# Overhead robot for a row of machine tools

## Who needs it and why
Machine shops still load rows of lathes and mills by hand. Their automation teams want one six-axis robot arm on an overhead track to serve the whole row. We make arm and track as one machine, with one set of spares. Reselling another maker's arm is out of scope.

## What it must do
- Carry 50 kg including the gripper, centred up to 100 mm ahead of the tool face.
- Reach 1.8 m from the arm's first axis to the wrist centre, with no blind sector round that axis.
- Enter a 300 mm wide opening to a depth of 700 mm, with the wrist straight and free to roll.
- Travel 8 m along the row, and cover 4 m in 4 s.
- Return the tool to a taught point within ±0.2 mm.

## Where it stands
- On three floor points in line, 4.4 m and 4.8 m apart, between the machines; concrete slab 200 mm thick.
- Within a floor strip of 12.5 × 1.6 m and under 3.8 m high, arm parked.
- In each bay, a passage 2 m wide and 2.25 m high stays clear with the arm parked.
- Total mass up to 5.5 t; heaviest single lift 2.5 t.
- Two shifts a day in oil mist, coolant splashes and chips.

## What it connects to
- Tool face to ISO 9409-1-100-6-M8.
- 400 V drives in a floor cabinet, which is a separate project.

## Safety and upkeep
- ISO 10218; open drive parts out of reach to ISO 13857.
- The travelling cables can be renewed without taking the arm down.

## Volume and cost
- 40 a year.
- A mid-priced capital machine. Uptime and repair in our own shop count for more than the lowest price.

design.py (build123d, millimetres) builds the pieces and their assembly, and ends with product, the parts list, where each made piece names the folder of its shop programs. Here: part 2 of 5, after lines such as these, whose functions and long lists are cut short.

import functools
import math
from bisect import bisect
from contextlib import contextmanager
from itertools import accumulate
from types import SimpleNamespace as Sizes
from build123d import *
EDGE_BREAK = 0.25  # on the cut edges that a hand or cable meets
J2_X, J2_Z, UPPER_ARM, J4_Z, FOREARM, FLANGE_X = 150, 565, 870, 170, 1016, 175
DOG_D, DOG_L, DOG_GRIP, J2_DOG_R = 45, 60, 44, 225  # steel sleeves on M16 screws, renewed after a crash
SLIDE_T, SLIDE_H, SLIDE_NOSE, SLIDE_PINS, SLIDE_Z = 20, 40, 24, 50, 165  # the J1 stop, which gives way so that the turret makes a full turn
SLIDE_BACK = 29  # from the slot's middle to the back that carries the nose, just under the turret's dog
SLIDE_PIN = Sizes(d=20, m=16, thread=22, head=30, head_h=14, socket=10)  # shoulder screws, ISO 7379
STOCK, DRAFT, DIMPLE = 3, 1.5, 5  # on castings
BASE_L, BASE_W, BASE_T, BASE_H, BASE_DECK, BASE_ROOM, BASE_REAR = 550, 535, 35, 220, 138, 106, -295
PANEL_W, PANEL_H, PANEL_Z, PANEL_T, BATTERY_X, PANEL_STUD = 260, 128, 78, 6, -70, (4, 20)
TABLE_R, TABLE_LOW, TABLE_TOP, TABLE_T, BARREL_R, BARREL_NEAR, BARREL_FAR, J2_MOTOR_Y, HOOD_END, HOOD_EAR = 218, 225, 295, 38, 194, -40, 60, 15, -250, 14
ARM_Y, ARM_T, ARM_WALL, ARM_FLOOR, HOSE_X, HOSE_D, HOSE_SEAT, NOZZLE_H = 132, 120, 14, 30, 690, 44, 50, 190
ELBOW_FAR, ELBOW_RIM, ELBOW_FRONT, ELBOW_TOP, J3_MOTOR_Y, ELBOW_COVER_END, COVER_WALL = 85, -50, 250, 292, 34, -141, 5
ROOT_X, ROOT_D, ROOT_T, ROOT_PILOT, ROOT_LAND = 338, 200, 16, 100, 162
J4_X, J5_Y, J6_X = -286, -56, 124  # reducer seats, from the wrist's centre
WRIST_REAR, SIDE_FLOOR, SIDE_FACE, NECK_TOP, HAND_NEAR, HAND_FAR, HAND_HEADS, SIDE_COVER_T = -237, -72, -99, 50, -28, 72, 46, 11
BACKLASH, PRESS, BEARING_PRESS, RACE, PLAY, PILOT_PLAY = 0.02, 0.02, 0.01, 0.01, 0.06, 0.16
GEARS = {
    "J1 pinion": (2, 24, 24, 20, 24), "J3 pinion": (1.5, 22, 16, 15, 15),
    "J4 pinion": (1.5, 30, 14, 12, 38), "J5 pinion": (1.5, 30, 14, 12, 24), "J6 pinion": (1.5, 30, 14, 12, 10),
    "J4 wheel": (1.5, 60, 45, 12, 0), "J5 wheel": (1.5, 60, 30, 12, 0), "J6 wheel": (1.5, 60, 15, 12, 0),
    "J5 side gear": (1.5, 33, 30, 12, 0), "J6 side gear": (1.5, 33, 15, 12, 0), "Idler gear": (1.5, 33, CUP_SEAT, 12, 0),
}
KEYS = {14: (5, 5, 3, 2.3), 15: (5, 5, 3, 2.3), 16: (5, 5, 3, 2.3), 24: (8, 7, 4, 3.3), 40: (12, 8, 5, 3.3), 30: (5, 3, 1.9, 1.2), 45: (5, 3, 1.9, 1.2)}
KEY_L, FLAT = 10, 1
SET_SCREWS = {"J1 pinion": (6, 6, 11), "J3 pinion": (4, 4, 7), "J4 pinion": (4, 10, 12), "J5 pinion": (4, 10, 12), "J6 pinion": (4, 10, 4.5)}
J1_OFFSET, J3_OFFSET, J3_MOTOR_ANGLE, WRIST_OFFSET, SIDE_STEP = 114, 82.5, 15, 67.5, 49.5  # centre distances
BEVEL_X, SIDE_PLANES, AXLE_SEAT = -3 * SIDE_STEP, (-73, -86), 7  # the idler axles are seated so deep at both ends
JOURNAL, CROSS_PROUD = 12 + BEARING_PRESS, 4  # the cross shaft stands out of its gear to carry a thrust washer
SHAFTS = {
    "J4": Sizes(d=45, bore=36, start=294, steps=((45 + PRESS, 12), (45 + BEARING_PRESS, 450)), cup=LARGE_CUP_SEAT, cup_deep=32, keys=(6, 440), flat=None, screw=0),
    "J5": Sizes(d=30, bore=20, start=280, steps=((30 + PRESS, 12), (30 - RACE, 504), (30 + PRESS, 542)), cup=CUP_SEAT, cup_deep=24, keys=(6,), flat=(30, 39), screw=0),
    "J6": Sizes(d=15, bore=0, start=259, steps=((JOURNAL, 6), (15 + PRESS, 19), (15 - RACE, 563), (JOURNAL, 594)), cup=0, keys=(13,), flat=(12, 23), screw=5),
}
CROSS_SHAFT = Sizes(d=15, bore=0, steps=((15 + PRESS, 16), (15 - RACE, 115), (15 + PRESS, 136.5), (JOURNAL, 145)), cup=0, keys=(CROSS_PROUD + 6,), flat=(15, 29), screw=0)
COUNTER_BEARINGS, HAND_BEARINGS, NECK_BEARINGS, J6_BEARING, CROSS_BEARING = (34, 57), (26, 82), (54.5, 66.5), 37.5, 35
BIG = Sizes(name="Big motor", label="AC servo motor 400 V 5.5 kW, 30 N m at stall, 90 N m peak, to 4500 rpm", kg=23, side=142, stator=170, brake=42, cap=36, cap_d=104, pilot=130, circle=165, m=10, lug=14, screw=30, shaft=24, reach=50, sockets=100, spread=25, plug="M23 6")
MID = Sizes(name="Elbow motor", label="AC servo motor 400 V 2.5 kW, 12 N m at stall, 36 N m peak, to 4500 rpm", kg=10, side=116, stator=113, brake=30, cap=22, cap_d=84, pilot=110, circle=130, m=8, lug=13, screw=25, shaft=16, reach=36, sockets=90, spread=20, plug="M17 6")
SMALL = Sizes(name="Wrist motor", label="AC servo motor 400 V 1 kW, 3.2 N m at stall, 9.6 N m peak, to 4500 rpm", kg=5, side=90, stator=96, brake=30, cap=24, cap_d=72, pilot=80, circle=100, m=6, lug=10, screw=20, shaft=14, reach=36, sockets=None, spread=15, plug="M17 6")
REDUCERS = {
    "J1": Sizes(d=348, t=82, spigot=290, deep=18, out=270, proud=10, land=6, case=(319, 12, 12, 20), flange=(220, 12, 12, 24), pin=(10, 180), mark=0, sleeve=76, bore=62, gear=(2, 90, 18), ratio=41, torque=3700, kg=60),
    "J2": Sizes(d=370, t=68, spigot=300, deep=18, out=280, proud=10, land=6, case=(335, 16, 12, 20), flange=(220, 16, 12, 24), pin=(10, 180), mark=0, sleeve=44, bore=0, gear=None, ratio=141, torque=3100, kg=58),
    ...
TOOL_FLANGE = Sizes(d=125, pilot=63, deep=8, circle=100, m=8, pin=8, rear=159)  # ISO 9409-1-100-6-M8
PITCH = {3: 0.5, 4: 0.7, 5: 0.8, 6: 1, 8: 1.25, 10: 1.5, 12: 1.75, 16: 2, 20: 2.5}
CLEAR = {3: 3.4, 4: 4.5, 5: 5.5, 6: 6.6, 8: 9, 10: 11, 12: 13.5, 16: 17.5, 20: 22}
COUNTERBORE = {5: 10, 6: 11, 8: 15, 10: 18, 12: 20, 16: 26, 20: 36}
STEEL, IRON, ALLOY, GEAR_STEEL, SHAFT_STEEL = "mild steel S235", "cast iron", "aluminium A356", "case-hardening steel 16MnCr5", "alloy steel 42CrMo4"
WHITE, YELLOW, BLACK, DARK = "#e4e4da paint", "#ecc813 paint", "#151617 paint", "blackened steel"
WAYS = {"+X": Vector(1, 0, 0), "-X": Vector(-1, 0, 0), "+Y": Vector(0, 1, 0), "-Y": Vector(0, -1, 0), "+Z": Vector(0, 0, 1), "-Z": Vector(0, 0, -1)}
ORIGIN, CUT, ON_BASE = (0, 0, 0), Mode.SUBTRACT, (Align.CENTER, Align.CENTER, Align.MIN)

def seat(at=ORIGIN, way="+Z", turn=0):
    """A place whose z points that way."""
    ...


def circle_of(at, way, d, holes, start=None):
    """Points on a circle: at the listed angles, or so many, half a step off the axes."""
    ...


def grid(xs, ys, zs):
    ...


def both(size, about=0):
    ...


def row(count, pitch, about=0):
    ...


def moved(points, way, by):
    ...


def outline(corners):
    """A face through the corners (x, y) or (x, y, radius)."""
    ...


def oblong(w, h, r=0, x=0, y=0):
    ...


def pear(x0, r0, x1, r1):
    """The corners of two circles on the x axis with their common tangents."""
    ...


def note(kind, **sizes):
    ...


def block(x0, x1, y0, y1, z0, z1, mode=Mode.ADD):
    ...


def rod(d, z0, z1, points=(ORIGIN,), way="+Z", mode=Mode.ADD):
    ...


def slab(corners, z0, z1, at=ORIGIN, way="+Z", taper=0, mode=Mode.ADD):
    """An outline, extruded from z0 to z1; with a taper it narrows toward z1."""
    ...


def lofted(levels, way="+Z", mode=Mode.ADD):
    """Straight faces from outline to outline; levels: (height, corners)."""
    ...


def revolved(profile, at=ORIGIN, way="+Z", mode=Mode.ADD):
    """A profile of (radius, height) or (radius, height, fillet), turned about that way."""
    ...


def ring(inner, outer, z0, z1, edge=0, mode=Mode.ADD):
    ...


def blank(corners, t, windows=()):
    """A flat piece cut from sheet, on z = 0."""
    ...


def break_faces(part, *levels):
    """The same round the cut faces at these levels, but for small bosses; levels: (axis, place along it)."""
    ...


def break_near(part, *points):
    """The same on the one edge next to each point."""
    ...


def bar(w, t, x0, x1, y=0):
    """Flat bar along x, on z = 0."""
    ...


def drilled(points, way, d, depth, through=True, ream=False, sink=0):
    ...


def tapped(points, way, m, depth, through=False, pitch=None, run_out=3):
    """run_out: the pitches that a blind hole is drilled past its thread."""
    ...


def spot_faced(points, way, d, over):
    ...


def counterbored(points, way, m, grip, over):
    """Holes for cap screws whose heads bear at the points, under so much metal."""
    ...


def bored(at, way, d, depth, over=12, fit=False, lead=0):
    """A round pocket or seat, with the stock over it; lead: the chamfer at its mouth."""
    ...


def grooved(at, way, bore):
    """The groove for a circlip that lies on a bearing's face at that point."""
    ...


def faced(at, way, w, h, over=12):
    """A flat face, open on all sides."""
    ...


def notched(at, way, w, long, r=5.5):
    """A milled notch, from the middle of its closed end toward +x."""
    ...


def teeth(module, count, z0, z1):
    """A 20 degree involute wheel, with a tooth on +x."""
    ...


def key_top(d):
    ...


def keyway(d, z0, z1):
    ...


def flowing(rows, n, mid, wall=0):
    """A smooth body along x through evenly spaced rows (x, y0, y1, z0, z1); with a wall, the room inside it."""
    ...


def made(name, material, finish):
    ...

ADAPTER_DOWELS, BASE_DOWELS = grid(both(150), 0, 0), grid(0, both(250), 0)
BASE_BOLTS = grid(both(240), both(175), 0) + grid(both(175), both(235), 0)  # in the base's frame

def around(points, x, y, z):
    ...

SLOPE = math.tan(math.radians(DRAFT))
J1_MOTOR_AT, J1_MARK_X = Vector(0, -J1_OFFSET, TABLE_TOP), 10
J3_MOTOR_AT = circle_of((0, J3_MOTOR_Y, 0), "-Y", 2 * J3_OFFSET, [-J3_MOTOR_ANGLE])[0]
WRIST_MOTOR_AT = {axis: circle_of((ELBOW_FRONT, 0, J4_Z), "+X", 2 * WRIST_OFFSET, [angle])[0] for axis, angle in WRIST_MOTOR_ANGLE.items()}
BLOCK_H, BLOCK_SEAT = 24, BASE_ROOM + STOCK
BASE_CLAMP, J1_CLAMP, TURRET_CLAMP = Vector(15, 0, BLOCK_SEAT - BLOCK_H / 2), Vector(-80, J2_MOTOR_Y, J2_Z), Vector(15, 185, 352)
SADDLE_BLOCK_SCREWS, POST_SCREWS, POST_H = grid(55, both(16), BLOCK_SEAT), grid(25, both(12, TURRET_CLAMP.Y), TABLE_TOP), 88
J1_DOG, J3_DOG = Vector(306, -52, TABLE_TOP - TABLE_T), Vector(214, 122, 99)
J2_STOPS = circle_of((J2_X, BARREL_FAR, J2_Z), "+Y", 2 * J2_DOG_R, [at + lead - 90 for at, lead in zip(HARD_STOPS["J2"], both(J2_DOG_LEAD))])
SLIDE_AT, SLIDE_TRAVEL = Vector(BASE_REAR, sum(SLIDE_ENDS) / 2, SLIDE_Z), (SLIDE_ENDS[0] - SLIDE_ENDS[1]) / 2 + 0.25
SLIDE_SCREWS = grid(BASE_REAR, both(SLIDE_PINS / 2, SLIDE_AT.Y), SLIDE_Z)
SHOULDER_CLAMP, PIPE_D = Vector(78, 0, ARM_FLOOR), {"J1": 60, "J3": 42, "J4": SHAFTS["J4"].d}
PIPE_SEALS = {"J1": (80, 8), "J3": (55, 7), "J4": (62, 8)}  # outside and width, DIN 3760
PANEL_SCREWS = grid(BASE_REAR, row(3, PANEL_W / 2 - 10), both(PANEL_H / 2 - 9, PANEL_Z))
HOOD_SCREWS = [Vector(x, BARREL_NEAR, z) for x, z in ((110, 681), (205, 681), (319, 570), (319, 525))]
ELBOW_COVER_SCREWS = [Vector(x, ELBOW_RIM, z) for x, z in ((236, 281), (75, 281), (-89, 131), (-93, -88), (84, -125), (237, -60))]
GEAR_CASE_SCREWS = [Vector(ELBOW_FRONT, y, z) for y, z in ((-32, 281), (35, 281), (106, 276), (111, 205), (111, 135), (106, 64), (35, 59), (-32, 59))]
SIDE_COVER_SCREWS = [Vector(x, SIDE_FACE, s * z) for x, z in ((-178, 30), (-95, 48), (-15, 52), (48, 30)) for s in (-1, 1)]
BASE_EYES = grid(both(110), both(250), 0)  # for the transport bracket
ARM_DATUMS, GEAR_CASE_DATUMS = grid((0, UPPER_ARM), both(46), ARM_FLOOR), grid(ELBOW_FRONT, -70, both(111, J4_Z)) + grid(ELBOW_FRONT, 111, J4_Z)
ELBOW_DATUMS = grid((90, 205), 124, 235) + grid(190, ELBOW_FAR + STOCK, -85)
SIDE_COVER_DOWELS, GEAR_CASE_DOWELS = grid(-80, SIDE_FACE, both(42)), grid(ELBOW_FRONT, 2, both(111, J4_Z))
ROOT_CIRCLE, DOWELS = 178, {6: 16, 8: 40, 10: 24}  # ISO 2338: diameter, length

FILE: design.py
ROOT_DOWEL = circle_of((ROOT_X, 0, J4_Z), "+X", ROOT_CIRCLE, [15])
FOREARM_END = FOREARM + J4_X
J4_ROOM, J4_ROOM_D = FOREARM_END - 23, 100  # floor of the grease room behind the J4 reducer
# Each gear room has an inlet and an outlet at opposite ends; the wrist's are in its neck and its side cover. Mouth, way out, wall, metal over the mouth
GREASE_PORTS = {
    "J1": [((x, y, TABLE_TOP), "+Z", 28, 0) for x, y in ((-110, 60), (105, -60))],
    "J2": [((x, J2_MOTOR_Y, J2_Z), "-Y", 25, 0) for x in both(85, J2_X)],
    "J3": [((x, J3_MOTOR_Y, z), "-Y", 20, 0) for x, z in ((-35, -72), (10, 80))],
    "gear case": [((ROOT_X, y, J4_Z + y), "+X", 24, 0) for y in both(79)],
    "J4": [((J4_ROOM + 6.5, 0, J4_Z + z), way, 38, 0) for z, way in zip(both(REDUCERS["J4"].d / 2 - 1), ("-Z", "+Z"))],
    "neck": [((-133, 4, 46), "+Z", 22, 14)],
    "side cover": [((-74, 0, SIDE_COVER_T - 2), "+Z", SIDE_COVER_T - 2, 0)],
    "hand": [((108, 61, 0), "+Y", 27, 13), ((-24, 67, 0), "+Y", 36, 6)],
}
ELBOW_PAD = Vector(ELBOW_FRONT, 20, -20)


def saddle_screws(at, way, turn=0):
    return circle_of(at, way, 40, (90 + turn, 270 + turn))


def gland_screws(at, way, axis, turn=0):
    return circle_of(at, way, PIPE_D[axis] + 20, (90 + turn, 270 + turn))


def case_screws(axis, at, way):
    return circle_of(at, way, *REDUCERS[axis].case[:2])


def flange_screws(axis, at, way):
    return circle_of(at, way, *REDUCERS[axis].flange[:2])


def reducer_seat(axis, at, way, room=1, spare=3):
    """The pilot bore and tapped holes for a reducer's case."""
    unit = REDUCERS[axis]
    bored(at, way, unit.spigot, unit.deep + room, fit=True, lead=0.8)
    tapped(case_screws(axis, at, way), way, unit.case[2], unit.case[3] + spare)


def motor_seat(motor, at, way, turn=0, deep=7, spare=2):
    """spare: the turns of thread past each screw. In a gear room's thin wall it is one, cut with a bottoming tap, so that the holes stay blind"""
    bored(at, way, motor.pilot, deep, over=1, fit=True, lead=0.8)
    tapped(circle_of(at, way, motor.circle, 4, 45 + turn), way, motor.m, motor.screw - motor.lug + spare * PITCH[motor.m], run_out=spare + 1)


def boss(at, way, d, height, lean=DRAFT, mode=Mode.ADD):
    revolved([(0, 0), (d / 2 + height * math.tan(math.radians(lean)), 0), (d / 2, height), (0, height)], at, way, mode)


def dimples(points, way):
    """Cast hollows in a face, where the heads of the screws that hold it on the mill lie below the cut."""
    for p in points:
        revolved([(0, -DIMPLE), (9, -DIMPLE), (12, STOCK + 1), (0, STOCK + 1)], p, way, CUT)


def drilled_dimples(points, way, d=18, over=STOCK):
    """The same where they are drilled, through so much stock."""
    for p in points:
        revolved([(0, -DIMPLE - d / 2 * math.tan(math.radians(31))), (d / 2, -DIMPLE), (d / 2, over), (0, over)], p, way, CUT)
    note("eye", points=moved(points, way, over), way=way, d=d, depth=over + DIMPLE, through=False, ream=False, sink=0, tap=0)


def datum_holes(points, way, through, d=8, ream=True):
    """Drilled in the raw casting. Fitted screws through them locate and hold it on the mill, either way up."""
    rod(d, -through, 0, points, way, CUT)
    note("eye", points=moved(points, way, 0), way=way, d=d, depth=through, through=True, ream=ream, sink=0, tap=0)


def gabled(at, way, r):
    """Draft on an end that stands across a parting square to z: it falls away from a ridge at that point."""
    for side in (-1, 1):
        lean = WAYS[way] + Vector(0, 0, side * SLOPE)
        with Locations(Plane(Vector(at), x_dir=lean.cross(Vector(0, 0, 1)), z_dir=lean)):
            Box(2 * r, 2 * r, 8, align=ON_BASE, mode=CUT)


def eye_holes(points, way, through):
    """M8 for lifting eyes, drilled right through; they also hold the piece on the mill."""
    rod(8, -16, 0, points, way, CUT)
    rod(6.8, -through, 0, points, way, CUT)
    note("eye", points=points, way=way, d=6.8, depth=through, through=True, ream=False, sink=0, tap=8, thread=16, pitch=PITCH[8])


def tapped_through(points, way, m, depth, wall, pitch):
    """Drilled through the wall, and tapped so deep."""
    rod(m, -depth, 0, points, way, CUT)
    rod(m - pitch, -wall, 0, points, way, CUT)
    note("hole", points=moved(points, way, 0), way=way, d=m - pitch, depth=wall, through=True, ream=False, sink=0, tap=m, thread=depth, pitch=pitch)


def grease_ports(room):
    for at, way, wall, over in GREASE_PORTS[room]:
        if over:
            spot_faced([at], way, COUNTERBORE[10], over)
        tapped_through([at], way, 10, min(10, wall), wall, 1)


def flange_pin(axis, at, way):
    return circle_of(at, way, REDUCERS[axis].flange[0], REDUCERS[axis].pin[1:])


def dowel_holes(d, points, way):
    drilled(points, way, d, DOWELS[d] / 2 + 1, through=False, ream=True)


def pin_hole(axis, at, way):
    """For the dowel that clocks a link on its reducer's output."""
    dowel_holes(REDUCERS[axis].pin[0], flange_pin(axis, at, way), way)


def zero_mark(at, way):
    """At its joint's zero this dot faces its fellow, or the line on the reducer's case. That finds the motor's turn, and the encoder does the rest"""
    drilled(moved([at], way, 1), way, 3, 2.5, through=False)


def base_skin():
    top = BASE_H + STOCK
    with BuildPart() as part:
        slab(oblong(BASE_L, BASE_W, 60), -STOCK, BASE_T + 2, taper=DRAFT)
        revolved([(0, 30), (246, 30), (233, 50, 20), (226, 150, 60), (205, 190, 60), (202, top), (183, top), (180, BASE_DECK + STOCK, 4), (0, BASE_DECK + STOCK)])
        slab(oblong(180, PANEL_W + 20, 12, x=BASE_REAR + 84.5), -STOCK, PANEL_Z + PANEL_H / 2 + 8, taper=1)  # connector box
        slab(oblong(40, SLIDE_PINS + 46, 8, BASE_REAR + 17.4, SLIDE_AT.Y), PANEL_Z + PANEL_H / 2, SLIDE_Z + SLIDE_H / 2 - 2, taper=1)  # lug for the J1 stop
        for turn in (45, 135, 225, 315):  # ribs to the corners
            rib = [Rot(0, 0, turn) * Pos(0, 0, z) * outline(oblong(length, w, 0, x=200 + length / 2)) for z, length, w in ((30, 135, 26), (160, 12, 16))]
            loft(rib, ruled=True)
    return part.part


def base_core():
    with BuildPart() as part:
        revolved([(0, -40), (210, -40), (214, -STOCK), (206, BASE_ROOM, 25), (0, BASE_ROOM)])
        slab(oblong(112, PANEL_W - 14, 12, x=BASE_REAR + 74), -STOCK, PANEL_Z + 44, taper=2)
        slab(oblong(PANEL_W - 28, 86, 8, 0, PANEL_Z), BASE_REAR - 15, BASE_REAR + 34, way="+X")  # window for the sockets
        slab(oblong(40, PANEL_W - 4, 5, x=BASE_REAR - 22), -STOCK, PANEL_Z + 48, taper=2)
    return part.part


@made("Base", IRON, YELLOW)
def make_base():
    unit = REDUCERS["J1"]
    with BuildPart() as part:
        add(base_skin())
        add(base_core(), mode=CUT)
        faced(ORIGIN, "-Z", BASE_L + 60, BASE_W + 10)
        bored((0, 0, BASE_H), "+Z", 430, 0)
        bored((0, 0, BASE_DECK), "+Z", unit.d + 4, 0)
        bored((0, 0, BASE_DECK), "+Z", unit.out, 5, fit=True, lead=0.8)
        pin_hole("J1", (0, 0, BASE_DECK - 5), "+Z")
        zero_mark((J1_MARK_X, -203, BASE_H - 8), "-Y")
        bored((0, 0, BASE_DECK - 5), "+Z", *PIPE_SEALS["J1"], fit=True, lead=0.8)
        bored((0, 0, BASE_DECK - 5 - PIPE_SEALS["J1"][1]), "+Z", 72, 22)
        counterbored(around(BASE_BOLTS, 0, 0, BASE_T), "+Z", 20, BASE_T, 5)
        drilled(BASE_DOWELS, "-Z", 16, 22, through=False, ream=True)
        drilled_dimples(BASE_EYES, "-Z")
        eye_holes(moved(BASE_EYES, "+Z", BASE_T + 2), "+Z", BASE_T + 2 - DIMPLE)
        counterbored(flange_screws("J1", (0, 0, BASE_ROOM + 3), "-Z"), "-Z", 12, 24, 5)
        bored((0, 0, BLOCK_SEAT), "-Z", 156, 0, over=5)
        tapped(SADDLE_BLOCK_SCREWS, "-Z", 6, 13)
        faced((BASE_REAR, 0, 95), "-X", PANEL_W + 30, 200)
        tapped(PANEL_SCREWS, "-X", 5, 12)
        tapped(SLIDE_SCREWS, "-X", SLIDE_PIN.m, SLIDE_PIN.thread + PITCH[SLIDE_PIN.m])
        break_faces(part, (Axis.Z, 0), (Axis.X, BASE_REAR))
    return part.part


PEDESTAL_BOLTS, PEDESTAL_DOWELS = grid(row(3, 55, 254), (-13, 35), TABLE_TOP), grid(row(2, 55, 254), 11, TABLE_TOP)
TURRET_EYES = [Vector(-135, 135), Vector(-135, -135), Vector(250, -150), Vector(170, 110)]  # for lifting eyes
HOUSING_EYES = [Vector(150, 0, 336), Vector(308, 0, 398), Vector(J2_X, 0, J2_Z + 167)]  # likewise


TABLE_PLAN = [(-TABLE_R, -TABLE_R, TABLE_R), (344, -TABLE_R, 70), (344, 68, 30), (86, TABLE_R, TABLE_R), (-TABLE_R, TABLE_R, TABLE_R)]


def turret_skin():
    top = TABLE_TOP + STOCK
    with BuildPart() as part:
        lofted([(TABLE_LOW - STOCK, TABLE_PLAN), (top - 9, inset(TABLE_PLAN, 2)), (top, inset(TABLE_PLAN, 9))])
        dimples(moved(TURRET_EYES, "+Z", TABLE_TOP), "+Z")
    return part.part


def turret_core():
    low, roof = TABLE_LOW - STOCK, TABLE_TOP - TABLE_T - 2
    with BuildPart() as part:
        lofted([(low - 30, inset(TABLE_PLAN, 16)), (low, inset(TABLE_PLAN, 13)), (roof, inset(TABLE_PLAN, 15))])
        revolved([(0, low), (176, low), (178, roof), (0, roof)], mode=CUT)
        revolved([(0, low - 1), (142, low - 1), (141, 264, 4), (0, 264)])  # gear room
    return part.part


@made("Turret", IRON, YELLOW)
def make_turret():  # the shoulder housing is bolted on, so that a three-axis mill reaches the J1 motor's seat
    with BuildPart() as part:
        add(turret_skin())
        add(turret_core(), mode=CUT)
        faced((63, 0, TABLE_LOW), "-Z", 570, 440)
        reducer_seat("J1", (0, 0, TABLE_LOW), "-Z", room=24)
        counterbored(moved(PEDESTAL_BOLTS, "-Z", TABLE_T), "-Z", 20, TABLE_T, 40)
        faced((63, 0, TABLE_TOP), "+Z", 570, 440)
        motor_seat(BIG, J1_MOTOR_AT, "+Z")
        bored(J1_MOTOR_AT, "+Z", 56, 32)
        bored((0, 0, TABLE_TOP), "+Z", PIPE_D["J1"] - 1, 32, fit=True)
        bored(J1_DOG, "-Z", DOG_D + 1, 0, over=40)
        tapped([J1_DOG], "-Z", 16, TABLE_T, through=True)
        tapped(POST_SCREWS, "+Z", 6, 14)
        drilled(PEDESTAL_DOWELS, "+Z", 16, 24, through=False, ream=True)
        grease_ports("J1")
        zero_mark((J1_MARK_X, -TABLE_R, TABLE_LOW + 8), "-Y")
        eye_holes(moved(TURRET_EYES, "+Z", TABLE_TOP - DIMPLE), "+Z", TABLE_T + 2 - DIMPLE)
    return part.part


HOUSING_PARTING, WEB_FAR, WEB_T = J2_MOTOR_Y, 38, 56


def shoulder_housing_skin():
    """The J2 barrel on its pedestal, with an ear and a boss for its stops."""
    near, far, foot = BARREL_NEAR - STOCK, BARREL_FAR + STOCK, TABLE_TOP - STOCK - 1
    pedestal = lambda d: [(112 + d, foot + d), (340 - d, foot + d), (340 - d, J2_Z - 25 - d), (310, J2_Z - 25 - d), (270, 445), (200, 405), (112 + d, 400)]
    pockets = [(196, 348, 6), (322, 348, 12), (322, 432, 8), (196, 364, 6)], oblong(50, 56, 10, 150, 336)
    ear = [(10, 452, 0), (-20, 625, 0), (-114, 590, 20), (-114, 490, 36)]
    with BuildPart() as part:
        revolved([(103, near), (BARREL_R - 8, near, 10), (BARREL_R, HOUSING_PARTING), (BARREL_R - 2, far), (0, far), (0, J2_MOTOR_Y - STOCK), (100, J2_MOTOR_Y - STOCK, 4)], (J2_X, 0, J2_Z), "+Y")
        lofted([(1 - BARREL_FAR, pedestal(2)), (-HOUSING_PARTING, pedestal(0)), (-BARREL_NEAR - 2, pedestal(2))], "-Y")
        for side, floor in ((-far - 1, -WEB_FAR), (1 - near, WEB_T - WEB_FAR)):
            for pocket in pockets:
                lofted([(side, pocket), (floor, inset(pocket, 2))], "-Y", CUT)
        lofted([(-far, inset(ear, 1.5)), (-HOUSING_PARTING, ear), (STOCK - HOUSING_PARTING, inset(ear, 0.5))], "-Y")
        boss((J2_STOPS[1].X, WEB_FAR - 1, J2_STOPS[1].Z), "+Y", DOG_D + 9, far - WEB_FAR + 1, 3)
        dimples([HOUSING_EYES[2] + Vector(0, BARREL_NEAR, 0)], "-Y")
        dimples([HOUSING_EYES[2] + Vector(0, BARREL_FAR, 0)], "+Y")
    return part.part


def shoulder_housing_core():
    far = BARREL_FAR + STOCK
    with BuildPart() as part:
        revolved([(0, 43), (118, 43, 4), (118, -18, 6), (174, -18, 6), (174, 24, 6), (146, 24, 4), (146, far), (143, far + 30), (0, far + 30)], (J2_X, 0, J2_Z), "+Y")
        rod(26, -20, 26, HOUSING_EYES[2:], "+Y", CUT)
    return part.part


@made("Shoulder housing", IRON, YELLOW)
def make_shoulder_housing():
    with BuildPart() as part:
        add(shoulder_housing_skin())
        add(shoulder_housing_core(), mode=CUT)
        bored((J2_X, BARREL_FAR, J2_Z), "+Y", 2 * BARREL_R + 6, 0)
        reducer_seat("J2", (J2_X, BARREL_FAR, J2_Z), "+Y", room=2)
        bored((J2_X, BARREL_NEAR, J2_Z), "-Y", 2 * BARREL_R + 6, 0)
        bored((J2_X, J2_MOTOR_Y, J2_Z), "-Y", 196, 0)
        motor_seat(BIG, (J2_X, J2_MOTOR_Y, J2_Z), "-Y", spare=1)
        bored((J2_X, J2_MOTOR_Y, J2_Z), "-Y", 56, 30)
        tapped(HOOD_SCREWS, "-Y", 6, 13)
        for at in J2_STOPS:
            bored(at, "+Y", DOG_D + 13, 0)
        tapped(J2_STOPS, "+Y", 16, 29)
        bored(J1_CLAMP, "-Y", 60, 0)
        tapped(saddle_screws(J1_CLAMP, "-Y", 90), "-Y", 6, 12)
        faced((220, 10, TABLE_TOP), "-Z", 242, 110)
        tapped(PEDESTAL_BOLTS, "-Z", 20, 36)
        drilled(PEDESTAL_DOWELS, "-Z", 16, 22, through=False, ream=True)
        grease_ports("J2")
        eye_holes(moved(HOUSING_EYES[:2], "+Y", WEB_FAR), "+Y", WEB_T)
        eye_holes(moved(HOUSING_EYES[2:], "+Y", BARREL_FAR - DIMPLE), "+Y", BARREL_FAR - BARREL_NEAR - 2 * DIMPLE)
        chamfer(part.edges().filter_by_position(Axis.Y, *both(0.01, BARREL_FAR)).sort_by(SortBy.LENGTH)[-1], EDGE_BREAK)  # the barrel's rim
    return part.part


@made("Saddle post", STEEL, YELLOW)
def make_saddle_post():
    foot = Vector(0, TURRET_CLAMP.Y, TABLE_TOP)
    with BuildPart() as part:
        bar(40, POST_H, TURRET_CLAMP.X, 35)
        drilled(moved([p - foot for p in POST_SCREWS], "+Z", POST_H), "+Z", CLEAR[6], POST_H)
        tapped(saddle_screws(TURRET_CLAMP - foot, "-X"), "-X", 6, 12)
    return part.part


@made("Saddle block", STEEL, YELLOW)
def make_saddle_block():  # holds the harness on the J1 axis, with the clamp's screws toward the connector panel
    with BuildPart() as part:
        bar(55, BLOCK_H, BASE_CLAMP.X, 68)
        drilled(moved(SADDLE_BLOCK_SCREWS, "+Z", BLOCK_H - BLOCK_SEAT), "+Z", CLEAR[6], BLOCK_H)
        tapped(saddle_screws((BASE_CLAMP.X, 0, BLOCK_H / 2), "-X", 90), "-X", 6, 12)
    return part.part


@made("Stop slide", "structural steel S355", YELLOW)
def make_stop_slide():
    slot, h, back, nose = SLIDE_PINS + 2 * SLIDE_TRAVEL + SLIDE_PIN.d, SLIDE_H / 2, SLIDE_BACK, SLIDE_NOSE / 2
    half, top = slot / 2 + 20, TABLE_LOW - 5 - SLIDE_Z
    with BuildPart() as part:
        blank([(-half, -h, 10), (half, -h, 10), (half, back, 10), (nose, back, 3), (nose, top, 3), (-nose, top, 3), (-nose, back, 3), (-half, back, 10)], SLIDE_T, [oblong(slot, SLIDE_PIN.d + 0.6, SLIDE_PIN.d / 2)])
    return part.part


HOOD_RIM = [(-92, 301), (306, 301), (306, 668, 95), (62, 668, 60), (-92, 560, 45)]
HOOD_TIP = [(-85, 306), (296, 306), (246, 652, 25), (68, 652, 25), (-85, 550, 25)]


def inset(corners, by):
    """The corners of a convex outline, listed anticlockwise, with every side moved in."""
    points, out = [Vector(*c[:2]) for c in corners], []
    for k, (corner, p) in enumerate(zip(corners, points)):
        a, b = (points[k - 1] - p).normalized(), (points[(k + 1) % len(points)] - p).normalized()
        q = p + (a + b) * by / math.sin(math.radians(a.get_angle(b)))
        out.append((q.X, q.Y, max(corner[2] - by, 3) if len(corner) > 2 and corner[2] else 0))
    return out


def floored(corners, z):
    """The two lower corners slide along their sides to that height."""
    return [(c[0] + (up[0] - c[0]) * (z - c[1]) / (up[1] - c[1]), z) for c, up in ((corners[0], corners[-1]), (corners[1], corners[2]))] + corners[2:]


def hood_skin():
    """Covers both turret motors; open toward the table and the barrel, with a slot for their heat."""
    with BuildPart() as part:
        lofted([(-BARREL_NEAR - STOCK, HOOD_RIM), (-HOOD_END - 14, HOOD_TIP), (-HOOD_END - 4, floored(inset(HOOD_TIP, 5), 306.4)), (-HOOD_END, floored(inset(HOOD_TIP, 15), 306.6))], "-Y")
        for p in HOOD_SCREWS:
            boss(p + Vector(0, STOCK, 0), "-Y", 32, STOCK + HOOD_EAR, 5)
    return part.part


def hood_core():
    rim, end, wall = -BARREL_NEAR - STOCK, -HOOD_END, COVER_WALL
    with BuildPart() as part:
        lofted([(y, floored(inset(corners, wall + more), 280)) for y, corners, more in ((rim, HOOD_RIM, 0.5), (end - 15, HOOD_TIP, 0), (end - 8, HOOD_TIP, 3.5), (end - wall, HOOD_TIP, 11))], "-Y")
        lofted([(rim, oblong(86, 156, 0, 40, 600)), (end + 0.5, oblong(74, 144, 0, 40, 600))], "-Y")  # heat slot
        lofted([(rim, oblong(68, 170, 0, -95, 355)), (end - 60, oblong(60, 150, 0, -95, 355))], "-Y")  # way for the J1 plugs
        boss((110, -rim, 470), "+Y", 240, 40, 5)
    return part.part


@made("Motor hood", ALLOY, YELLOW)
def make_motor_hood():
    with BuildPart() as part:
        add(hood_skin())
        add(hood_core(), mode=CUT)
        faced((125, BARREL_NEAR, 503), "+Y", 450, 420)
        drilled_dimples(HOOD_SCREWS, "+Y", 12, STOCK + 1)
        datum_holes(HOOD_SCREWS, "+Y", HOOD_EAR, CLEAR[6], ream=False)
    return part.part


# The upper arm's own frame: x from J2 to J3, z outward from its inner face. Rows: x, y0, y1, z0, z1
ARM_ROWS = [(35, -172, 172, 6, 104), (135, -136, 146, 7, 108), (235, -98, 122, 10, 112), (335, -76, 110, 14, 115), (435, -64, 104, 16, 116),
            (535, -62, 100, 16, 116), (635, -68, 98, 13, 114), (735, -86, 102, 9, 110), (835, -112, 112, 6, 104)]
ARM_PARTING = 60
HUBS = {"J2": Sizes(x=0, r=192, seat=152, pocket=128, cover=149, circle=279), "J3": Sizes(x=UPPER_ARM, r=128, seat=108, pocket=86, cover=106, circle=194)}


def upper_arm_core():
    """The hollow of the shank and the two hub pockets, whose prints carry it."""
    with BuildPart() as part:
        flowing([(x, max(y0, -98), min(y1, 98), max(z0, ARM_FLOOR + 6 - ARM_WALL), z1) for x, y0, y1, z0, z1 in ARM_ROWS], 4, ARM_PARTING, ARM_WALL)
        for hub in HUBS.values():
            r, floor, roof = hub.pocket - STOCK, ARM_FLOOR + STOCK, ARM_T - 20
            revolved([(0, floor), (hub.r - 20, floor, 8), (hub.r - 20, roof - 4, 12), (r, roof), (r, ARM_T + STOCK), (r - 2, ARM_T + 40), (0, ARM_T + 40)], (hub.x, 0, 0))
    return part.part


def upper_arm_skin():
    with BuildPart() as part:
        flowing(ARM_ROWS, 4, ARM_PARTING)
        for hub in HUBS.values():
            revolved([(0, -STOCK), (hub.r - 2, -STOCK), (hub.r, ARM_PARTING), (hub.r - 2, ARM_T - 10, 18), (hub.seat, ARM_T + STOCK), (0, ARM_T + STOCK)], (hub.x, 0, 0))
        boss((HOSE_X, 0, 95), "+Z", 62, ARM_T + STOCK - 95, 20)
        boss((J2_DOG_R, 0, 20), "-Z", DOG_D + 9, 20 + STOCK, 20)
    return part.part


@made("Upper arm", ALLOY, YELLOW)
def make_upper_arm():
    with BuildPart() as part:
        add(upper_arm_skin())
        add(upper_arm_core(), mode=CUT)
        for axis, hub in HUBS.items():
            unit = REDUCERS[axis]
            bored((hub.x, 0, 0), "-Z", 2 * hub.r + 4, 0)
            bored((hub.x, 0, 0), "-Z", unit.out, 6, fit=True, lead=0.8)
            pin_hole(axis, (hub.x, 0, 6), "-Z")
            zero_mark((hub.x, hub.r - 2, 8), "+Y")
            bored((hub.x, 0, ARM_T), "+Z", 2 * hub.seat + 24, 0)
            bored((hub.x, 0, ARM_T), "+Z", 2 * hub.pocket, 24)
            bored((hub.x, 0, ARM_FLOOR), "+Z", 2 * (hub.pocket - STOCK - 1), 0)
            drilled(flange_screws(axis, (hub.x, 0, 6), "-Z"), "-Z", CLEAR[unit.flange[2]], ARM_FLOOR - 6)
            tapped(circle_of((hub.x, 0, ARM_T), "+Z", hub.circle, 6), "+Z", 6, 12)
        bored((UPPER_ARM, 0, 6), "-Z", *PIPE_SEALS["J3"], lead=0.8)
        bored((UPPER_ARM, 0, 6), "-Z", 46, ARM_FLOOR - 4)
        bored((HOSE_X, 0, ARM_T), "+Z", 72, 0)
        bored((HOSE_X, 0, ARM_T), "+Z", HOSE_SEAT, 10, lead=0.8)
        bored((HOSE_X, 0, ARM_T), "+Z", HOSE_D, 28)
        tapped(saddle_screws(SHOULDER_CLAMP, "+Z"), "+Z", 6, 12)
        bored((J2_DOG_R, 0, 0), "-Z", DOG_D + 17, 0)
        tapped_through([(J2_DOG_R, 0, 0)], "-Z", 16, 29, ARM_FLOOR + 8, PITCH[16])
        drilled_dimples(ARM_DATUMS, "+Z")
        drilled_dimples(moved(ARM_DATUMS, "-Z", ARM_FLOOR - 6), "-Z", over=STOCK + 6)
        datum_holes(ARM_DATUMS, "+Z", ARM_FLOOR)
        break_faces(part, (Axis.Z, 0))
    return part.part


def hub_cover(axis, height, hole):
    hub = HUBS[axis]
    bored(ORIGIN, "-Z", 2 * hub.cover + 6, 0)
    bored((0, 0, height), "+Z", 76, 0)
    bored((0, 0, height), "+Z", hole, 20, lead=0.8)
    counterbored(circle_of((0, 0, 6), "+Z", hub.circle, 6), "+Z", 6, 6, 5)


def shoulder_cover_skin():
    r = HUBS["J2"].cover
    with BuildPart() as part:
        revolved([(0, -STOCK), (r, -STOCK), (r - 1, 8, 4), (r - 22, 8, 8), (r - 30, 10, 12), (35, 11, 4), (31, 20 + STOCK), (0, 20 + STOCK)])
    return part.part


@made("Shoulder cover", ALLOY, YELLOW)
def make_shoulder_cover():
    with BuildPart() as part:
        add(shoulder_cover_skin())
        hub_cover("J2", 20, HOSE_D)
    return part.part


def hose_nozzle_skin():
    r, top = HUBS["J3"].cover, NOZZLE_H + STOCK
    with BuildPart() as part:
        revolved([(0, -STOCK), (r, -STOCK), (r - 1, 8, 4), (r - 22, 8, 8), (46, 22, 20), (30, top), (0, top)])
    return part.part


def hose_nozzle_core():
    r = HUBS["J3"].cover - 24
    with BuildPart() as part:
        revolved([(0, NOZZLE_H + 30), (18, NOZZLE_H + 30), (19.5, NOZZLE_H - 17), (27, NOZZLE_H - 17, 4), (42, 18, 25), (r - 2, 4, 4), (r, -STOCK), (r - 3, -30), (0, -30)])
    return part.part


@made("Hose nozzle", ALLOY, YELLOW)
def make_hose_nozzle():
    with BuildPart() as part:
        add(hose_nozzle_skin())
        add(hose_nozzle_core(), mode=CUT)
        hub_cover("J3", NOZZLE_H, HOSE_SEAT)
    return part.part


def elbow_outline(front):
    return [(front, -112, 0), (front, ELBOW_TOP, 0), (40, ELBOW_TOP, 70), (-140, 90, 110), (-140, -134, 130), (222, -134, 50)]


def elbow_skin():
    """A tub, open toward -y and parted at its rim, with a bulge for the J4 motor."""
    front = ELBOW_FRONT + 3.8
    bulge = [(front - 1.2, 45, 0), (front - 1.2, ELBOW_TOP - 1.2, 0), (40, ELBOW_TOP - 1.2, 70), (-75, 161, 10), (125, 125, 60), (185, 45, 10)]
    with BuildPart() as part:
        lofted([(STOCK - ELBOW_RIM, inset(elbow_outline(front), -1.8)), (1 - ELBOW_RIM, inset(elbow_outline(front), -2)), (-ELBOW_FAR - STOCK, inset(elbow_outline(front), 1))], "-Y")
        slab(bulge, -ELBOW_FAR + 5, -124, way="-Y", taper=DRAFT)
        revolved([(0, 57), (97, 57, 4), (99, 95), (0, 95)], way="+Y", mode=CUT)  # gear room
    return part.part


def elbow_core():
    rim, front, deck = STOCK - ELBOW_RIM, ELBOW_FRONT + 20, 80 - J3_MOTOR_Y + STOCK
    with BuildPart() as part:
        slab([(front, 74, 0), (front, 268, 0), (48, 268, 50), (-118, 82, 90), (-118, -112, 108), (224, -112, 30), (224, 74, 6)], rim + 0.3, -72, way="-Y", taper=1.1)
        slab([(front - 3, 150, 0), (front - 3, 265.4, 0), (50, 265.4, 50), (-26, 178, 5), (120, 150, 40)], -71, -100, way="-Y", taper=1.1)
        boss((0, 80, 0), "-Y", 246, deck, mode=CUT)
        boss((J3_MOTOR_AT.X, 79, J3_MOTOR_AT.Z), "-Y", 156, deck, mode=CUT)
        boss((80, -rim, 70), "-Y", 200, 40, 5)
    return part.part

@made("Elbow casing", ALLOY, YELLOW)
def make_elbow_casing():
    with BuildPart() as part:
        add(elbow_skin())
        add(elbow_core(), mode=CUT)
        faced((57, ELBOW_RIM, 79), "-Y", 410, 436)
        bored(J3_MOTOR_AT, "-Y", 160, 0, over=5)
        bored((0, J3_MOTOR_Y, 0), "-Y", 84, 0, over=5)
        motor_seat(MID, J3_MOTOR_AT, "-Y", -J3_MOTOR_ANGLE, spare=1)
        bored(J3_MOTOR_AT, "-Y", 38, 24)
        tapped(gland_screws((0, J3_MOTOR_Y, 0), "-Y", "J3", -J3_MOTOR_ANGLE), "-Y", 5, 12)
        tapped(ELBOW_COVER_SCREWS, "-Y", 6, 14)
        for at, way, *_ in GREASE_PORTS["J3"]:
            bored(at, way, 24, 0, over=5)
        grease_ports("J3")
        bored((0, ELBOW_FAR, 0), "+Y", REDUCERS["J3"].d + 6, 0)
        reducer_seat("J3", (0, ELBOW_FAR, 0), "+Y", room=18)
        bored((0, 54, 0), "+Y", PIPE_D["J3"] - 1, 24, fit=True)
        faced((ELBOW_FRONT, 36, 86), "+X", 190, 430)
        tapped(GEAR_CASE_SCREWS, "+X", 8, 19)
        dowel_holes(10, GEAR_CASE_DOWELS, "+X")
        bored(J3_DOG, "+Y", DOG_D + 3, 0)
        tapped([J3_DOG], "+Y", 16, 29)
        tapped([ELBOW_PAD], "+X", 10, 14)
        datum_holes(ELBOW_DATUMS, "+Y", 25)
        break_faces(part, (Axis.Y, ELBOW_RIM), (Axis.X, ELBOW_FRONT))
    return part.part


def elbow_cover_form(wall):
    front, top = ELBOW_FRONT - 2.5, -ELBOW_COVER_END - wall
    tip = [(front, -52, 0), (front, ELBOW_TOP - 2, 0), (88, ELBOW_TOP - 2, 15), (-134, 38, 110), (-134, -112, 100), (152, -112, 120)]
    lofted([(-ELBOW_RIM - STOCK, inset(elbow_outline(front), wall - 2)), (top - 7 + 0.6 * wall, inset(tip, wall)), (top, inset([(x + 6 * (x == front), z, r) for x, z, r in tip], 0.9 * wall + 6.5))], "-Y")
    for p, outward in zip(ELBOW_COVER_SCREWS, (45, 90, 140, 225, 270, -25)):  # niches for the screws
        niche = [seat(p, "-Y", outward) * Pos(0, 0, z) * outline(oblong(80, 2 * r, r, 40 - r)) for z, r in ((21 - 6 * wall, 7 + 0.8 * wall), (95, 8.5 + wall))]
        loft(niche, ruled=True, mode=CUT)


def elbow_cover_skin():
    with BuildPart() as part:
        elbow_cover_form(0)
        for p in ELBOW_COVER_SCREWS:
            boss(p + Vector(0, STOCK, 0), "-Y", 18, 23.5, 3)
    return part.part


def elbow_cover_core():
    rim = -ELBOW_RIM - STOCK
    with BuildPart() as part:
        elbow_cover_form(COVER_WALL)
        lofted([(rim, oblong(44, 200, 0, ELBOW_FRONT, J4_Z)), (105, oblong(40, 194, 0, ELBOW_FRONT, J4_Z))], "-Y")  # way for the wrist motors
        boss((80, -rim, 70), "+Y", 200, 40, 5)
    return part.part


@made("Elbow cover", ALLOY, YELLOW)
def make_elbow_cover():
    with BuildPart() as part:
        add(elbow_cover_skin())
        add(elbow_cover_core(), mode=CUT)
        faced((55, ELBOW_RIM, 79), "+Y", 404, 436)
        counterbored(moved(ELBOW_COVER_SCREWS, "-Y", 19), "-Y", 6, 19, 3)
    return part.part


def gear_case_skin():
    with BuildPart() as part:
        lofted([(ELBOW_FRONT - STOCK, oblong(264, 250, 14, -8, J4_Z)), (ROOT_X - 18, oblong(258, 246, 16, -7, J4_Z)), (ROOT_X + STOCK, oblong(216, 216, 70, 0, J4_Z))], "+X")
    return part.part


def gear_case_core():
    with BuildPart() as part:
        slab(oblong(218, 200, 25, -13, J4_Z), ELBOW_FRONT + 17, ROOT_X - 24, way="+X")
        revolved([(0, -25), (47, -25), (47, STOCK + 2), (45, 40), (0, 40)], (ROOT_X, 0, J4_Z), "+X")
    return part.part


def root_screws(x):
    return circle_of((x, 0, J4_Z), "+X", ROOT_CIRCLE, 12, 0)


@made("Gear case", ALLOY, YELLOW)
def make_gear_case():
    with BuildPart() as part:
        add(gear_case_skin())
        add(gear_case_core(), mode=CUT)
        faced((ELBOW_FRONT, -8, J4_Z), "-X", 270, 260)
        faced((ROOT_X, 0, J4_Z), "+X", 240, 240)
        bored((ROOT_X, 0, J4_Z), "+X", ROOT_PILOT, 73, fit=True, lead=0.8)
        bored((ROOT_X - 73, 0, J4_Z), "+X", 24, 6.5, fit=True)  # bearing 6901, floating: the J6 shaft is located at the wrist
        bored((ROOT_X - 79.5, 0, J4_Z), "+X", 21, 1.5)
        for at in WRIST_MOTOR_AT.values():
            motor_seat(SMALL, at, "-X", deep=20, spare=1)
        grease_ports("gear case")
        tapped(root_screws(ROOT_X), "+X", 8, 16)
        dowel_holes(6, ROOT_DOWEL, "+X")
        dowel_holes(10, GEAR_CASE_DOWELS, "-X")
        counterbored(moved(GEAR_CASE_SCREWS, "+X", 54), "+X", 8, 54, 40)
        drilled_dimples(GEAR_CASE_DATUMS, "-X", COUNTERBORE[8])
        datum_holes(GEAR_CASE_DATUMS, "-X", 70)
        drilled_dimples(moved(GEAR_CASE_DATUMS, "+X", 70), "+X", COUNTERBORE[8], ROOT_X + STOCK - ELBOW_FRONT - 70)
    return part.part


def forearm_core():
    with BuildPart() as part:
        revolved([(0, 278), (28, 280), (28, 352), (62, 364, 10), (48, 670, 20), (28, 692), (28, FOREARM_END + 50), (0, FOREARM_END + 52)], (0, 0, J4_Z), "+X")
    return part.part


def forearm_skin():
    x0, x1, r = ROOT_X - STOCK, FOREARM_END + STOCK, REDUCERS["J4"].d / 2
    with BuildPart() as part:
        revolved([(0, x0 - 9), (ROOT_D / 2, x0 - 9), (ROOT_D / 2, ROOT_X + ROOT_T + 1.5, 3), (78, ROOT_X + ROOT_T + 3.5, 3), (60, x1 - 62, 60), (r - 1, x1 - 24, 6), (r - 1, x1 + 3), (0, x1 + 3)], (0, 0, J4_Z), "+X")
        gabled((x0 - 8, 0, J4_Z), "-X", 105)
        gabled((x1 + 2, 0, J4_Z), "+X", 105)
    return part.part


@made("Forearm", ALLOY, YELLOW)
def make_forearm():
    root, end = Vector(ROOT_X - 6, 0, J4_Z), Vector(FOREARM_END, 0, J4_Z)
    with BuildPart() as part:
        add(forearm_skin())
        add(forearm_core(), mode=CUT)
        bored(root, "-X", ROOT_D + 6, 0)
        pilot, r = (ROOT_PILOT - PLAY) / 2, ROOT_D / 2 + 3
        revolved([(pilot - 0.5, ROOT_X - 6), (pilot, ROOT_X - 5.5), (pilot, ROOT_X), (r, ROOT_X), (r, ROOT_X - 6)], (0, 0, J4_Z), "+X", CUT)
        revolved(oblong(30, 5, 0, ROOT_LAND / 2 + 15, ROOT_X + ROOT_T + 2.5), (0, 0, J4_Z), "+X", CUT)  # land for the screw heads
        bored(root, "-X", 68, 12, fit=True, lead=0.8)  # bearing 6909-2RS
        drilled(root_screws(ROOT_X), "-X", CLEAR[8], ROOT_T)
        bored(end, "+X", REDUCERS["J4"].d + 6, 0)
        reducer_seat("J4", end, "+X")
        bored(end, "+X", J4_ROOM_D, FOREARM_END - J4_ROOM)
        bored((J4_ROOM, 0, J4_Z), "+X", *PIPE_SEALS["J4"], fit=True, lead=0.8)
        grease_ports("J4")
        dowel_holes(6, ROOT_DOWEL, "-X")
        break_faces(part, *((Axis.X, x) for x in (ROOT_X, ROOT_X + ROOT_T, FOREARM_END)))
        break_near(part, (ROOT_X + ROOT_T + STOCK, -ROOT_LAND / 2, J4_Z))  # the step beside the screw heads
    return part.part


SIDE_ARM = (BEVEL_X, 52, 0, 75)


def wrist_housing_core():
    with BuildPart() as part:
        revolved([(0, WRIST_REAR - 45), (24, WRIST_REAR - 43), (24, BEVEL_X), (0, BEVEL_X)], way="+X")
        revolved([(0, SIDE_FACE - 40), (18, SIDE_FACE - 38), (18, -28), (27, -28), (27, -32), (34, -32, 2), (34, NECK_TOP - 13), (29, NECK_TOP - 13), (29, NECK_TOP + 38), (0, NECK_TOP + 40)], (BEVEL_X, 0, 0), "+Y")
    return part.part


def wrist_housing_skin():
    """Parted on z = 0: a neck round the bevel gears, and one side arm out to J5."""
    rear = WRIST_REAR - STOCK
    with BuildPart() as part:
        slab(pear(*SIDE_ARM), 40, 105, way="-Y")
        slab([(J5_Y + STOCK + 2, 0), (J5_Y + STOCK, 80), (SIDE_FACE - 2, 80), (SIDE_FACE - 4, 0), (SIDE_FACE - 2, -80), (J5_Y + STOCK, -80)], -250, 100, way="+X", mode=Mode.INTERSECT)
        revolved([(0, rear - 3), (75, rear - 3), (75, -218, 3), (67, -214, 6), (63, -178, 60), (50, -128, 30), (26, -99, 30), (0, -96)], way="+X")
        revolved([(0, -60), (49, -60), (45, NECK_TOP + 2, 6), (0, NECK_TOP + 4)], (BEVEL_X, 0, 0), "+Y")
        gabled((rear - 2, 0, 0), "-X", 80)
    return part.part


IDLER_X = (-SIDE_STEP, -2 * SIDE_STEP)


@made("Wrist housing", ALLOY, YELLOW)
def make_wrist_housing():
    rear, land, (inner, outer) = Vector(WRIST_REAR, 0, 0), 78, COUNTER_BEARINGS
    with BuildPart() as part:
        add(wrist_housing_skin())
        add(wrist_housing_core(), mode=CUT)
        faced((-63, SIDE_FACE, 0), "-Y", 290, 160)
        for k in range(4):
            bored((-k * SIDE_STEP, SIDE_FACE, 0), "-Y", 60, SIDE_FLOOR - SIDE_FACE)
        bored((BEVEL_X, SIDE_FLOOR, 0), "-Y", 47, -SIDE_FLOOR - inner, fit=True, lead=0.5)  # two bearings 6906
        grooved((BEVEL_X, -outer - 9, 0), "-Y", 47)
        bored((BEVEL_X, -inner, 0), "-Y", 42, 8)
        bored((0, SIDE_FLOOR, 0), "-Y", 40, 12)
        for x in IDLER_X:
            bored((x, SIDE_FLOOR, 0), "-Y", 15, AXLE_SEAT, fit=True, lead=0.3)
        drilled(SIDE_COVER_DOWELS, "-Y", 6, J5_Y + 5 - SIDE_FACE, ream=True)
        tapped(SIDE_COVER_SCREWS, "-Y", 5, 12)
        bored((0, J5_Y, 0), "+Y", 156, 0)
        reducer_seat("J5", (0, J5_Y, 0), "+Y", room=0.5, spare=1)
        bored((BEVEL_X, NECK_TOP, 0), "+Y", land, 0, over=20)
        bored((BEVEL_X, NECK_TOP, 0), "+Y", 65, 14, fit=True, lead=0.8)
        bored((BEVEL_X, 3 - inner, 0), "+Y", 56, 0, over=4)
        grease_ports("neck")
        bored(rear, "-X", 156, 0)
        bored(rear, "-X", REDUCERS["J4"].out, 3, fit=True, lead=0.5)
        pin_hole("J4", rear + Vector(3, 0, 0), "-X")
        zero_mark(rear + Vector(8, 75, 0), "+Y")
        bored(rear + Vector(3, 0, 0), "-X", 62, 31, fit=True, lead=0.8)  # two bearings 6908
        bored(rear + Vector(34, 0, 0), "-X", 55, 42)
        heads = flange_screws("J4", (WRIST_REAR + 17, 0, 0), "+X")
        drilled(moved(heads, "-X", 14), "-X", CLEAR[8], 14)
        for p in heads:
            way = "+Z" if p.Z > 1 else "-Z" if p.Z < -1 else "+Y"
            notched(p - WAYS[way] * 7, way, 25, 100)
        break_faces(part, (Axis.X, WRIST_REAR), (Axis.Y, SIDE_FACE))
        break_near(part, (SIDE_ARM[3], J5_Y, 0), *((BEVEL_X, NECK_TOP + STOCK, z) for z in both(land / 2)))  # round the J5 seat and the neck's cap
        notch_rims = part.edges().filter_by(GeomType.HYPERBOLA).sort_by(Axis.X)[:2 * len(heads)]
        add(part.part.fillet(EDGE_BREAK, notch_rims), clean=False, mode=Mode.REPLACE)
    return part.part


def side_cover_skin():
    with BuildPart() as part:
        lofted([(z, inset(pear(*SIDE_ARM), by)) for z, by in ((-STOCK, 1), (6, 1.5), (SIDE_COVER_T, 6))])
    return part.part


def on_side_cover(points, z):
    return [(p.X, p.Z, z) for p in points]


@made("Side cover", ALLOY, YELLOW)
def make_side_cover():
    """Dowelled to the housing, metal on metal: it carries the idler axles' outer ends, and fixes the gears' end float."""
    with BuildPart() as part:
        add(side_cover_skin())
        faced((-63, 0, 0), "-Z", 290, 160)
        for x in IDLER_X:
            bored((x, 0, 0), "-Z", 15, AXLE_SEAT + 0.5, fit=True, lead=0.3)
        bored(ORIGIN, "-Z", 20, CROSS_PROUD)
        drilled(on_side_cover(SIDE_COVER_DOWELS, 0), "-Z", 6, SIDE_COVER_T, ream=True)
        counterbored(on_side_cover(SIDE_COVER_SCREWS, 6), "+Z", 5, 6, 6)
        bored(*GREASE_PORTS["side cover"][0][:2], 24, 0)
        grease_ports("side cover")
    return part.part


def hand_housing_core():
    with BuildPart() as part:
        revolved([(0, HAND_NEAR - 42), (19, HAND_NEAR - 40), (19, 0), (0, 0)], way="+Y")
        revolved([(0, -8), (29, -8, 2), (29, 32, 6), (0, 32)], (-8, 0, 0), "+Y")
        revolved([(0, 0), (18, 0), (18, J6_X + 43), (0, J6_X + 45)], way="+X")
    return part.part


def hand_housing_skin():
    """Parted on z = 0: a barrel on J5, and a cone out to the J6 reducer."""
    front = J6_X + STOCK
    with BuildPart() as part:
        revolved([(0, HAND_NEAR - 6), (69, HAND_NEAR - 6), (66, HAND_FAR - 4, 16), (0, HAND_FAR)], way="+Y")
        gabled((0, HAND_NEAR - 5, 0), "-Y", 75)
        revolved([(0, 30), (24, 32), (53, 62, 30), (58, 100, 20), (72, 114, 3), (72, front + 3), (0, front + 3)], way="+X")
        gabled((front + 2, 0, 0), "+X", 75)
        flowing([(20, 0, 68, -58, 58), (50, 0, 68, -54, 54), (80, 0, 66, -44, 44), (112, 0, 63, -30, 30)], 3, 0)
    return part.part


@made("Hand housing", ALLOY, YELLOW)
def make_hand_housing():
    floor, rear, room = HAND_NEAR + 3, HAND_BEARINGS[1], HAND_BEARINGS[1] + 20  # room: for the lock nut and the grease
    with BuildPart() as part:
        add(hand_housing_skin())
        add(hand_housing_core(), mode=CUT)
        bored((0, J5_Y + 6, 0), "-Y", 222, 0, over=30)  # swings past the side arm
        bored((0, HAND_NEAR, 0), "-Y", 158, 0, over=36)
        bored((0, HAND_NEAR, 0), "-Y", REDUCERS["J5"].out, 3, fit=True, lead=0.5)
        pin_hole("J5", (0, floor, 0), "-Y")
        zero_mark((-69, HAND_NEAR + 8, 0), "-X")
        bored((0, floor, 0), "-Y", 44, CROSS_BEARING - floor)
        bored((0, CROSS_BEARING, 0), "-Y", 28, 8, fit=True)  # bearing 6001
        bored((0, CROSS_BEARING + 8, 0), "-Y", 24, 2)
        counterbored(flange_screws("J5", (0, HAND_HEADS, 0), "+Y"), "+Y", 6, HAND_HEADS - floor, HAND_FAR + 2 - HAND_HEADS)
        bored((J6_X, 0, 0), "+X", 150, 0)
        reducer_seat("J6", (J6_X, 0, 0), "+X", room=0.5)
        bored((J6_X - 6.5, 0, 0), "+X", 70, J6_X - 6.5 - room)
        bored((room, 0, 0), "+X", 47, room - rear, fit=True, lead=0.5)  # bearing 6204, held both ways
        grooved((rear + 14, 0, 0), "+X", 47)
        bored((rear, 0, 0), "+X", 42, rear - 6, fit=True)  # bearing 6004, floating
        grease_ports("hand")
    return part.part


# ================================================================ Turned and geared pieces of the arm
def turned(outside, inside=None):
    """Outside and inside are profiles of (radius, z) with z rising."""
    revolved(outside + (inside or [(0, outside[0][1]), (0, outside[-1][1])])[::-1])
    note("turned", outside=outside, inside=inside)


def eased(r, z0, z1, edge):
    """A straight with a chamfer at each end; a negative edge for a bore."""
    return [(r - edge, z0), (r, z0 + abs(edge)), (r, z1 - abs(edge)), (r - edge, z1)]


@made("Tool flange", "steel C45", DARK)
def make_tool_flange():
    """Its face is ISO 9409-1-100-6-M8. The floor of its pilot shuts the grease in over the J6 reducer's input"""
    f, t, pilot = TOOL_FLANGE, FLANGE_X - TOOL_FLANGE.rear, REDUCERS["J6"].out / 2
    rear = [(pilot + 0.5, 0), (pilot, 0.5), (pilot, 3), (0, 3)]
    front = [(0, t - f.deep), (f.pilot / 2, t - f.deep), (f.pilot / 2, t - 1), (f.pilot / 2 + 1, t)]
    with BuildPart() as part:
        turned(eased(f.d / 2, 0, t, 1), rear + front)
        counterbored(flange_screws("J6", (0, 0, 7), "+Z"), "+Z", 8, 4, t - 7)
        tapped(circle_of((0, 0, t), "+Z", f.circle, 6, 0), "+Z", f.m, t, through=True)
        drilled(circle_of((0, 0, t), "+Z", f.circle, [30]), "+Z", f.pin, 8, through=False, ream=True)
        drilled(flange_pin("J6", (0, 0, t), "+Z"), "+Z", REDUCERS["J6"].pin[0], t - 3, ream=True)
        zero_mark((f.d / 2, 0, t / 2), "+X")
    return part.part


def gear(name, keyed=True):
    """The hub stands on z = 0, against its shaft's shoulder; its set screw ends flush with it."""
    module, count, bore, face, hub = GEARS[name]
    m, screw_l, screw_z = SET_SCREWS.get(name, (0, 0, 0))
    tip, neck = module * (count + 2) / 2, hub and key_top(bore) + screw_l
    with BuildPart() as part:
        teeth(module, count, hub, hub + face)
        if hub:
            rod(2 * neck, 0, hub)
        revolved([(0, 0), *eased(bore / 2, 0, hub + face, -0.5), (0, hub + face)], mode=CUT)
        if keyed:
            keyway(bore, 0, hub + face)
        if hub:
            tapped([(neck, 0, screw_z)], "+X", m, screw_l, through=True)
        note("turned", outside=[(neck, 0), (neck, hub)] * bool(hub) + [(tip, hub), (tip, hub + face)], inside=eased(bore / 2, 0, hub + face, -0.5))
    return part.part


@made("J1 pinion", GEAR_STEEL, "steel")
def make_j1_pinion():
    return gear("J1 pinion")


@made("J3 pinion", GEAR_STEEL, "steel")
def make_j3_pinion():
    return gear("J3 pinion")


@made("J4 pinion", GEAR_STEEL, "steel")
def make_j4_pinion():
    return gear("J4 pinion")


@made("J5 pinion", GEAR_STEEL, "steel")
def make_j5_pinion():
    return gear("J5 pinion")


@made("J6 pinion", GEAR_STEEL, "steel")
def make_j6_pinion():
    return gear("J6 pinion")


@made("J4 wheel", GEAR_STEEL, "steel")
def make_j4_wheel():
    return gear("J4 wheel")


@made("J5 wheel", GEAR_STEEL, "steel")
def make_j5_wheel():
    return gear("J5 wheel")


@made("J6 wheel", GEAR_STEEL, "steel")
def make_j6_wheel():
    return gear("J6 wheel")


@made("J5 side gear", GEAR_STEEL, "steel")
def make_j5_side_gear():
    return gear("J5 side gear")


@made("J6 side gear", GEAR_STEEL, "steel")
def make_j6_side_gear():
    return gear("J6 side gear")


@made("Idler gear", GEAR_STEEL, "steel")
def make_idler_gear():
    return gear("Idler gear", keyed=False)


def drive_shaft(s):
    """Along x from 0; key seats and flat lie toward +z."""
    (first, _), (last, length), r, cup = s.steps[0], s.steps[-1], s.bore / 2, s.cup / 2
    shoulders = [(d / 2, x) for (a, x), (b, _) in zip(s.steps, s.steps[1:]) for d in (a, b)]
    outside = [(first / 2 - 0.4, 0), (first / 2, 0.4), *shoulders, (last / 2, length - 0.4), (last / 2 - 0.4, length)]
    mouth = [(r, s.cup_deep), (cup, s.cup_deep), (cup, 0.5), (cup + 0.5, 0)] if cup else [(r, 0)]
    width, _, deep, _ = KEYS[s.d]
    with BuildPart() as part:
        revolved(outside + [(r, length)] + mouth, way="+X")
        for x in s.keys:
            slab(oblong(KEY_L, width, width / 2, x=x), s.d / 2 - deep, s.d, mode=CUT)
        if s.flat:
            block(length - s.flat[1], length, -s.d, s.d, s.flat[0] / 2 - FLAT, s.d, CUT)
        if s.screw:
            tapped([(length, 0, 0)], "+X", s.screw, 13)
        note("shaft", **vars(s))
    return part.part


@made("J4 drive tube", SHAFT_STEEL, "steel")
def make_j4_drive_tube():
    return drive_shaft(SHAFTS["J4"])


@made("J5 drive tube", SHAFT_STEEL, "steel")
def make_j5_drive_tube():
    return drive_shaft(SHAFTS["J5"])


@made("J6 drive shaft", SHAFT_STEEL, "steel")
def make_j6_drive_shaft():
    return drive_shaft(SHAFTS["J6"])


@made("Cross shaft", SHAFT_STEEL, "steel")
def make_cross_shaft():  # carries J6 through J5
    return drive_shaft(CROSS_SHAFT)


@made("Idler axle", "hardened shaft steel", "steel")
def make_idler_axle():  # pressed to the floor of its seat in the housing
    foot, race, length = (15 + PRESS) / 2, (15 - RACE) / 2, SIDE_FLOOR - SIDE_FACE + 2 * AXLE_SEAT
    with BuildPart() as part:
        turned([(foot - 0.4, 0), (foot, 0.4), (foot, AXLE_SEAT), (race, AXLE_SEAT), (race, length - 0.4), (race - 0.4, length)])
    return part.part


def cable_pipe(axis, length, held):
    """Keeps the harness off the centre gear, and with a lip seal on its free end the grease in the gear room"""
    r = PIPE_D[axis] / 2 - 0.5
    with BuildPart() as part:
        turned([(r - 0.5 + 2 * PRESS, 0), (r + 2 * PRESS, 0.5), (r + 2 * PRESS, held), (r + 0.5, held), (r + 0.5, length - 0.5), (r, length)], eased(r - 3, 0, length, -1))
    return part.part


@made("J1 cable pipe", STEEL, "steel")
def make_j1_cable_pipe():
    return cable_pipe("J1", TABLE_TOP - BASE_DECK + 17, 28)


@made("J3 cable pipe", STEEL, "steel")
def make_j3_cable_pipe():
    return cable_pipe("J3", 114, 20)


def spacer_ring(inner, outer, length):
    with BuildPart() as part:
        turned([(outer / 2, 0), (outer / 2, length)], [(inner / 2, 0), (inner / 2, length)])
    return part.part


@made("Neck spacer", STEEL, "steel")
def make_neck_spacer():  # leads the J5 bevel pinion's thrust from its bearings into the J4 reducer's face
    return spacer_ring(55, 61.8, 7)


@made("Countershaft spacer", STEEL, "steel")
def make_countershaft_spacer():  # between the J5 bevel wheel's outer bearing and its side gear
    return spacer_ring(30.1, 34.5, -SIDE_PLANES[0] - COUNTER_BEARINGS[1] - 9)


COUNTER_GAP = COUNTER_BEARINGS[1] - COUNTER_BEARINGS[0] - 9


@made("Inner bearing spacer", STEEL, "steel")
def make_inner_bearing_spacer():  # between the J5 bevel wheel's two bearings
    return spacer_ring(30.1, 34.5, COUNTER_GAP)


@made("Outer bearing spacer", STEEL, "steel")
def make_outer_bearing_spacer():
    return spacer_ring(42, 46.8, COUNTER_GAP)


@made("Hand spacer", STEEL, "steel")
def make_hand_spacer():  # between the hand bevel wheel's two bearings
    return spacer_ring(20.1, 26, HAND_BEARINGS[1] - HAND_BEARINGS[0] - 12)


@made("Stop dog", STEEL, DARK)
def make_stop_dog():
    hole, sink = CLEAR[16] / 2, COUNTERBORE[16] / 2
    with BuildPart() as part:
        turned(eased(DOG_D / 2, 0, DOG_L, 1), [(hole, 0), (hole, DOG_GRIP), (sink, DOG_GRIP), (sink, DOG_L)])
    return part.part


RING_T = 8


def clamp_ring(axis):
    """Spreads the preload of a reducer's output screws on the aluminium of the upper arm"""
    circle, _, m, _ = REDUCERS[axis].flange
    with BuildPart() as part:
        ring(circle - 2 * m - 2, circle + 2 * m + 2, 0, RING_T)
        drilled(flange_screws(axis, (0, 0, RING_T), "+Z"), "+Z", CLEAR[m], RING_T)
        note("ring", inner=circle - 2 * m - 2, outer=circle + 2 * m + 2, t=RING_T)
    return part.part
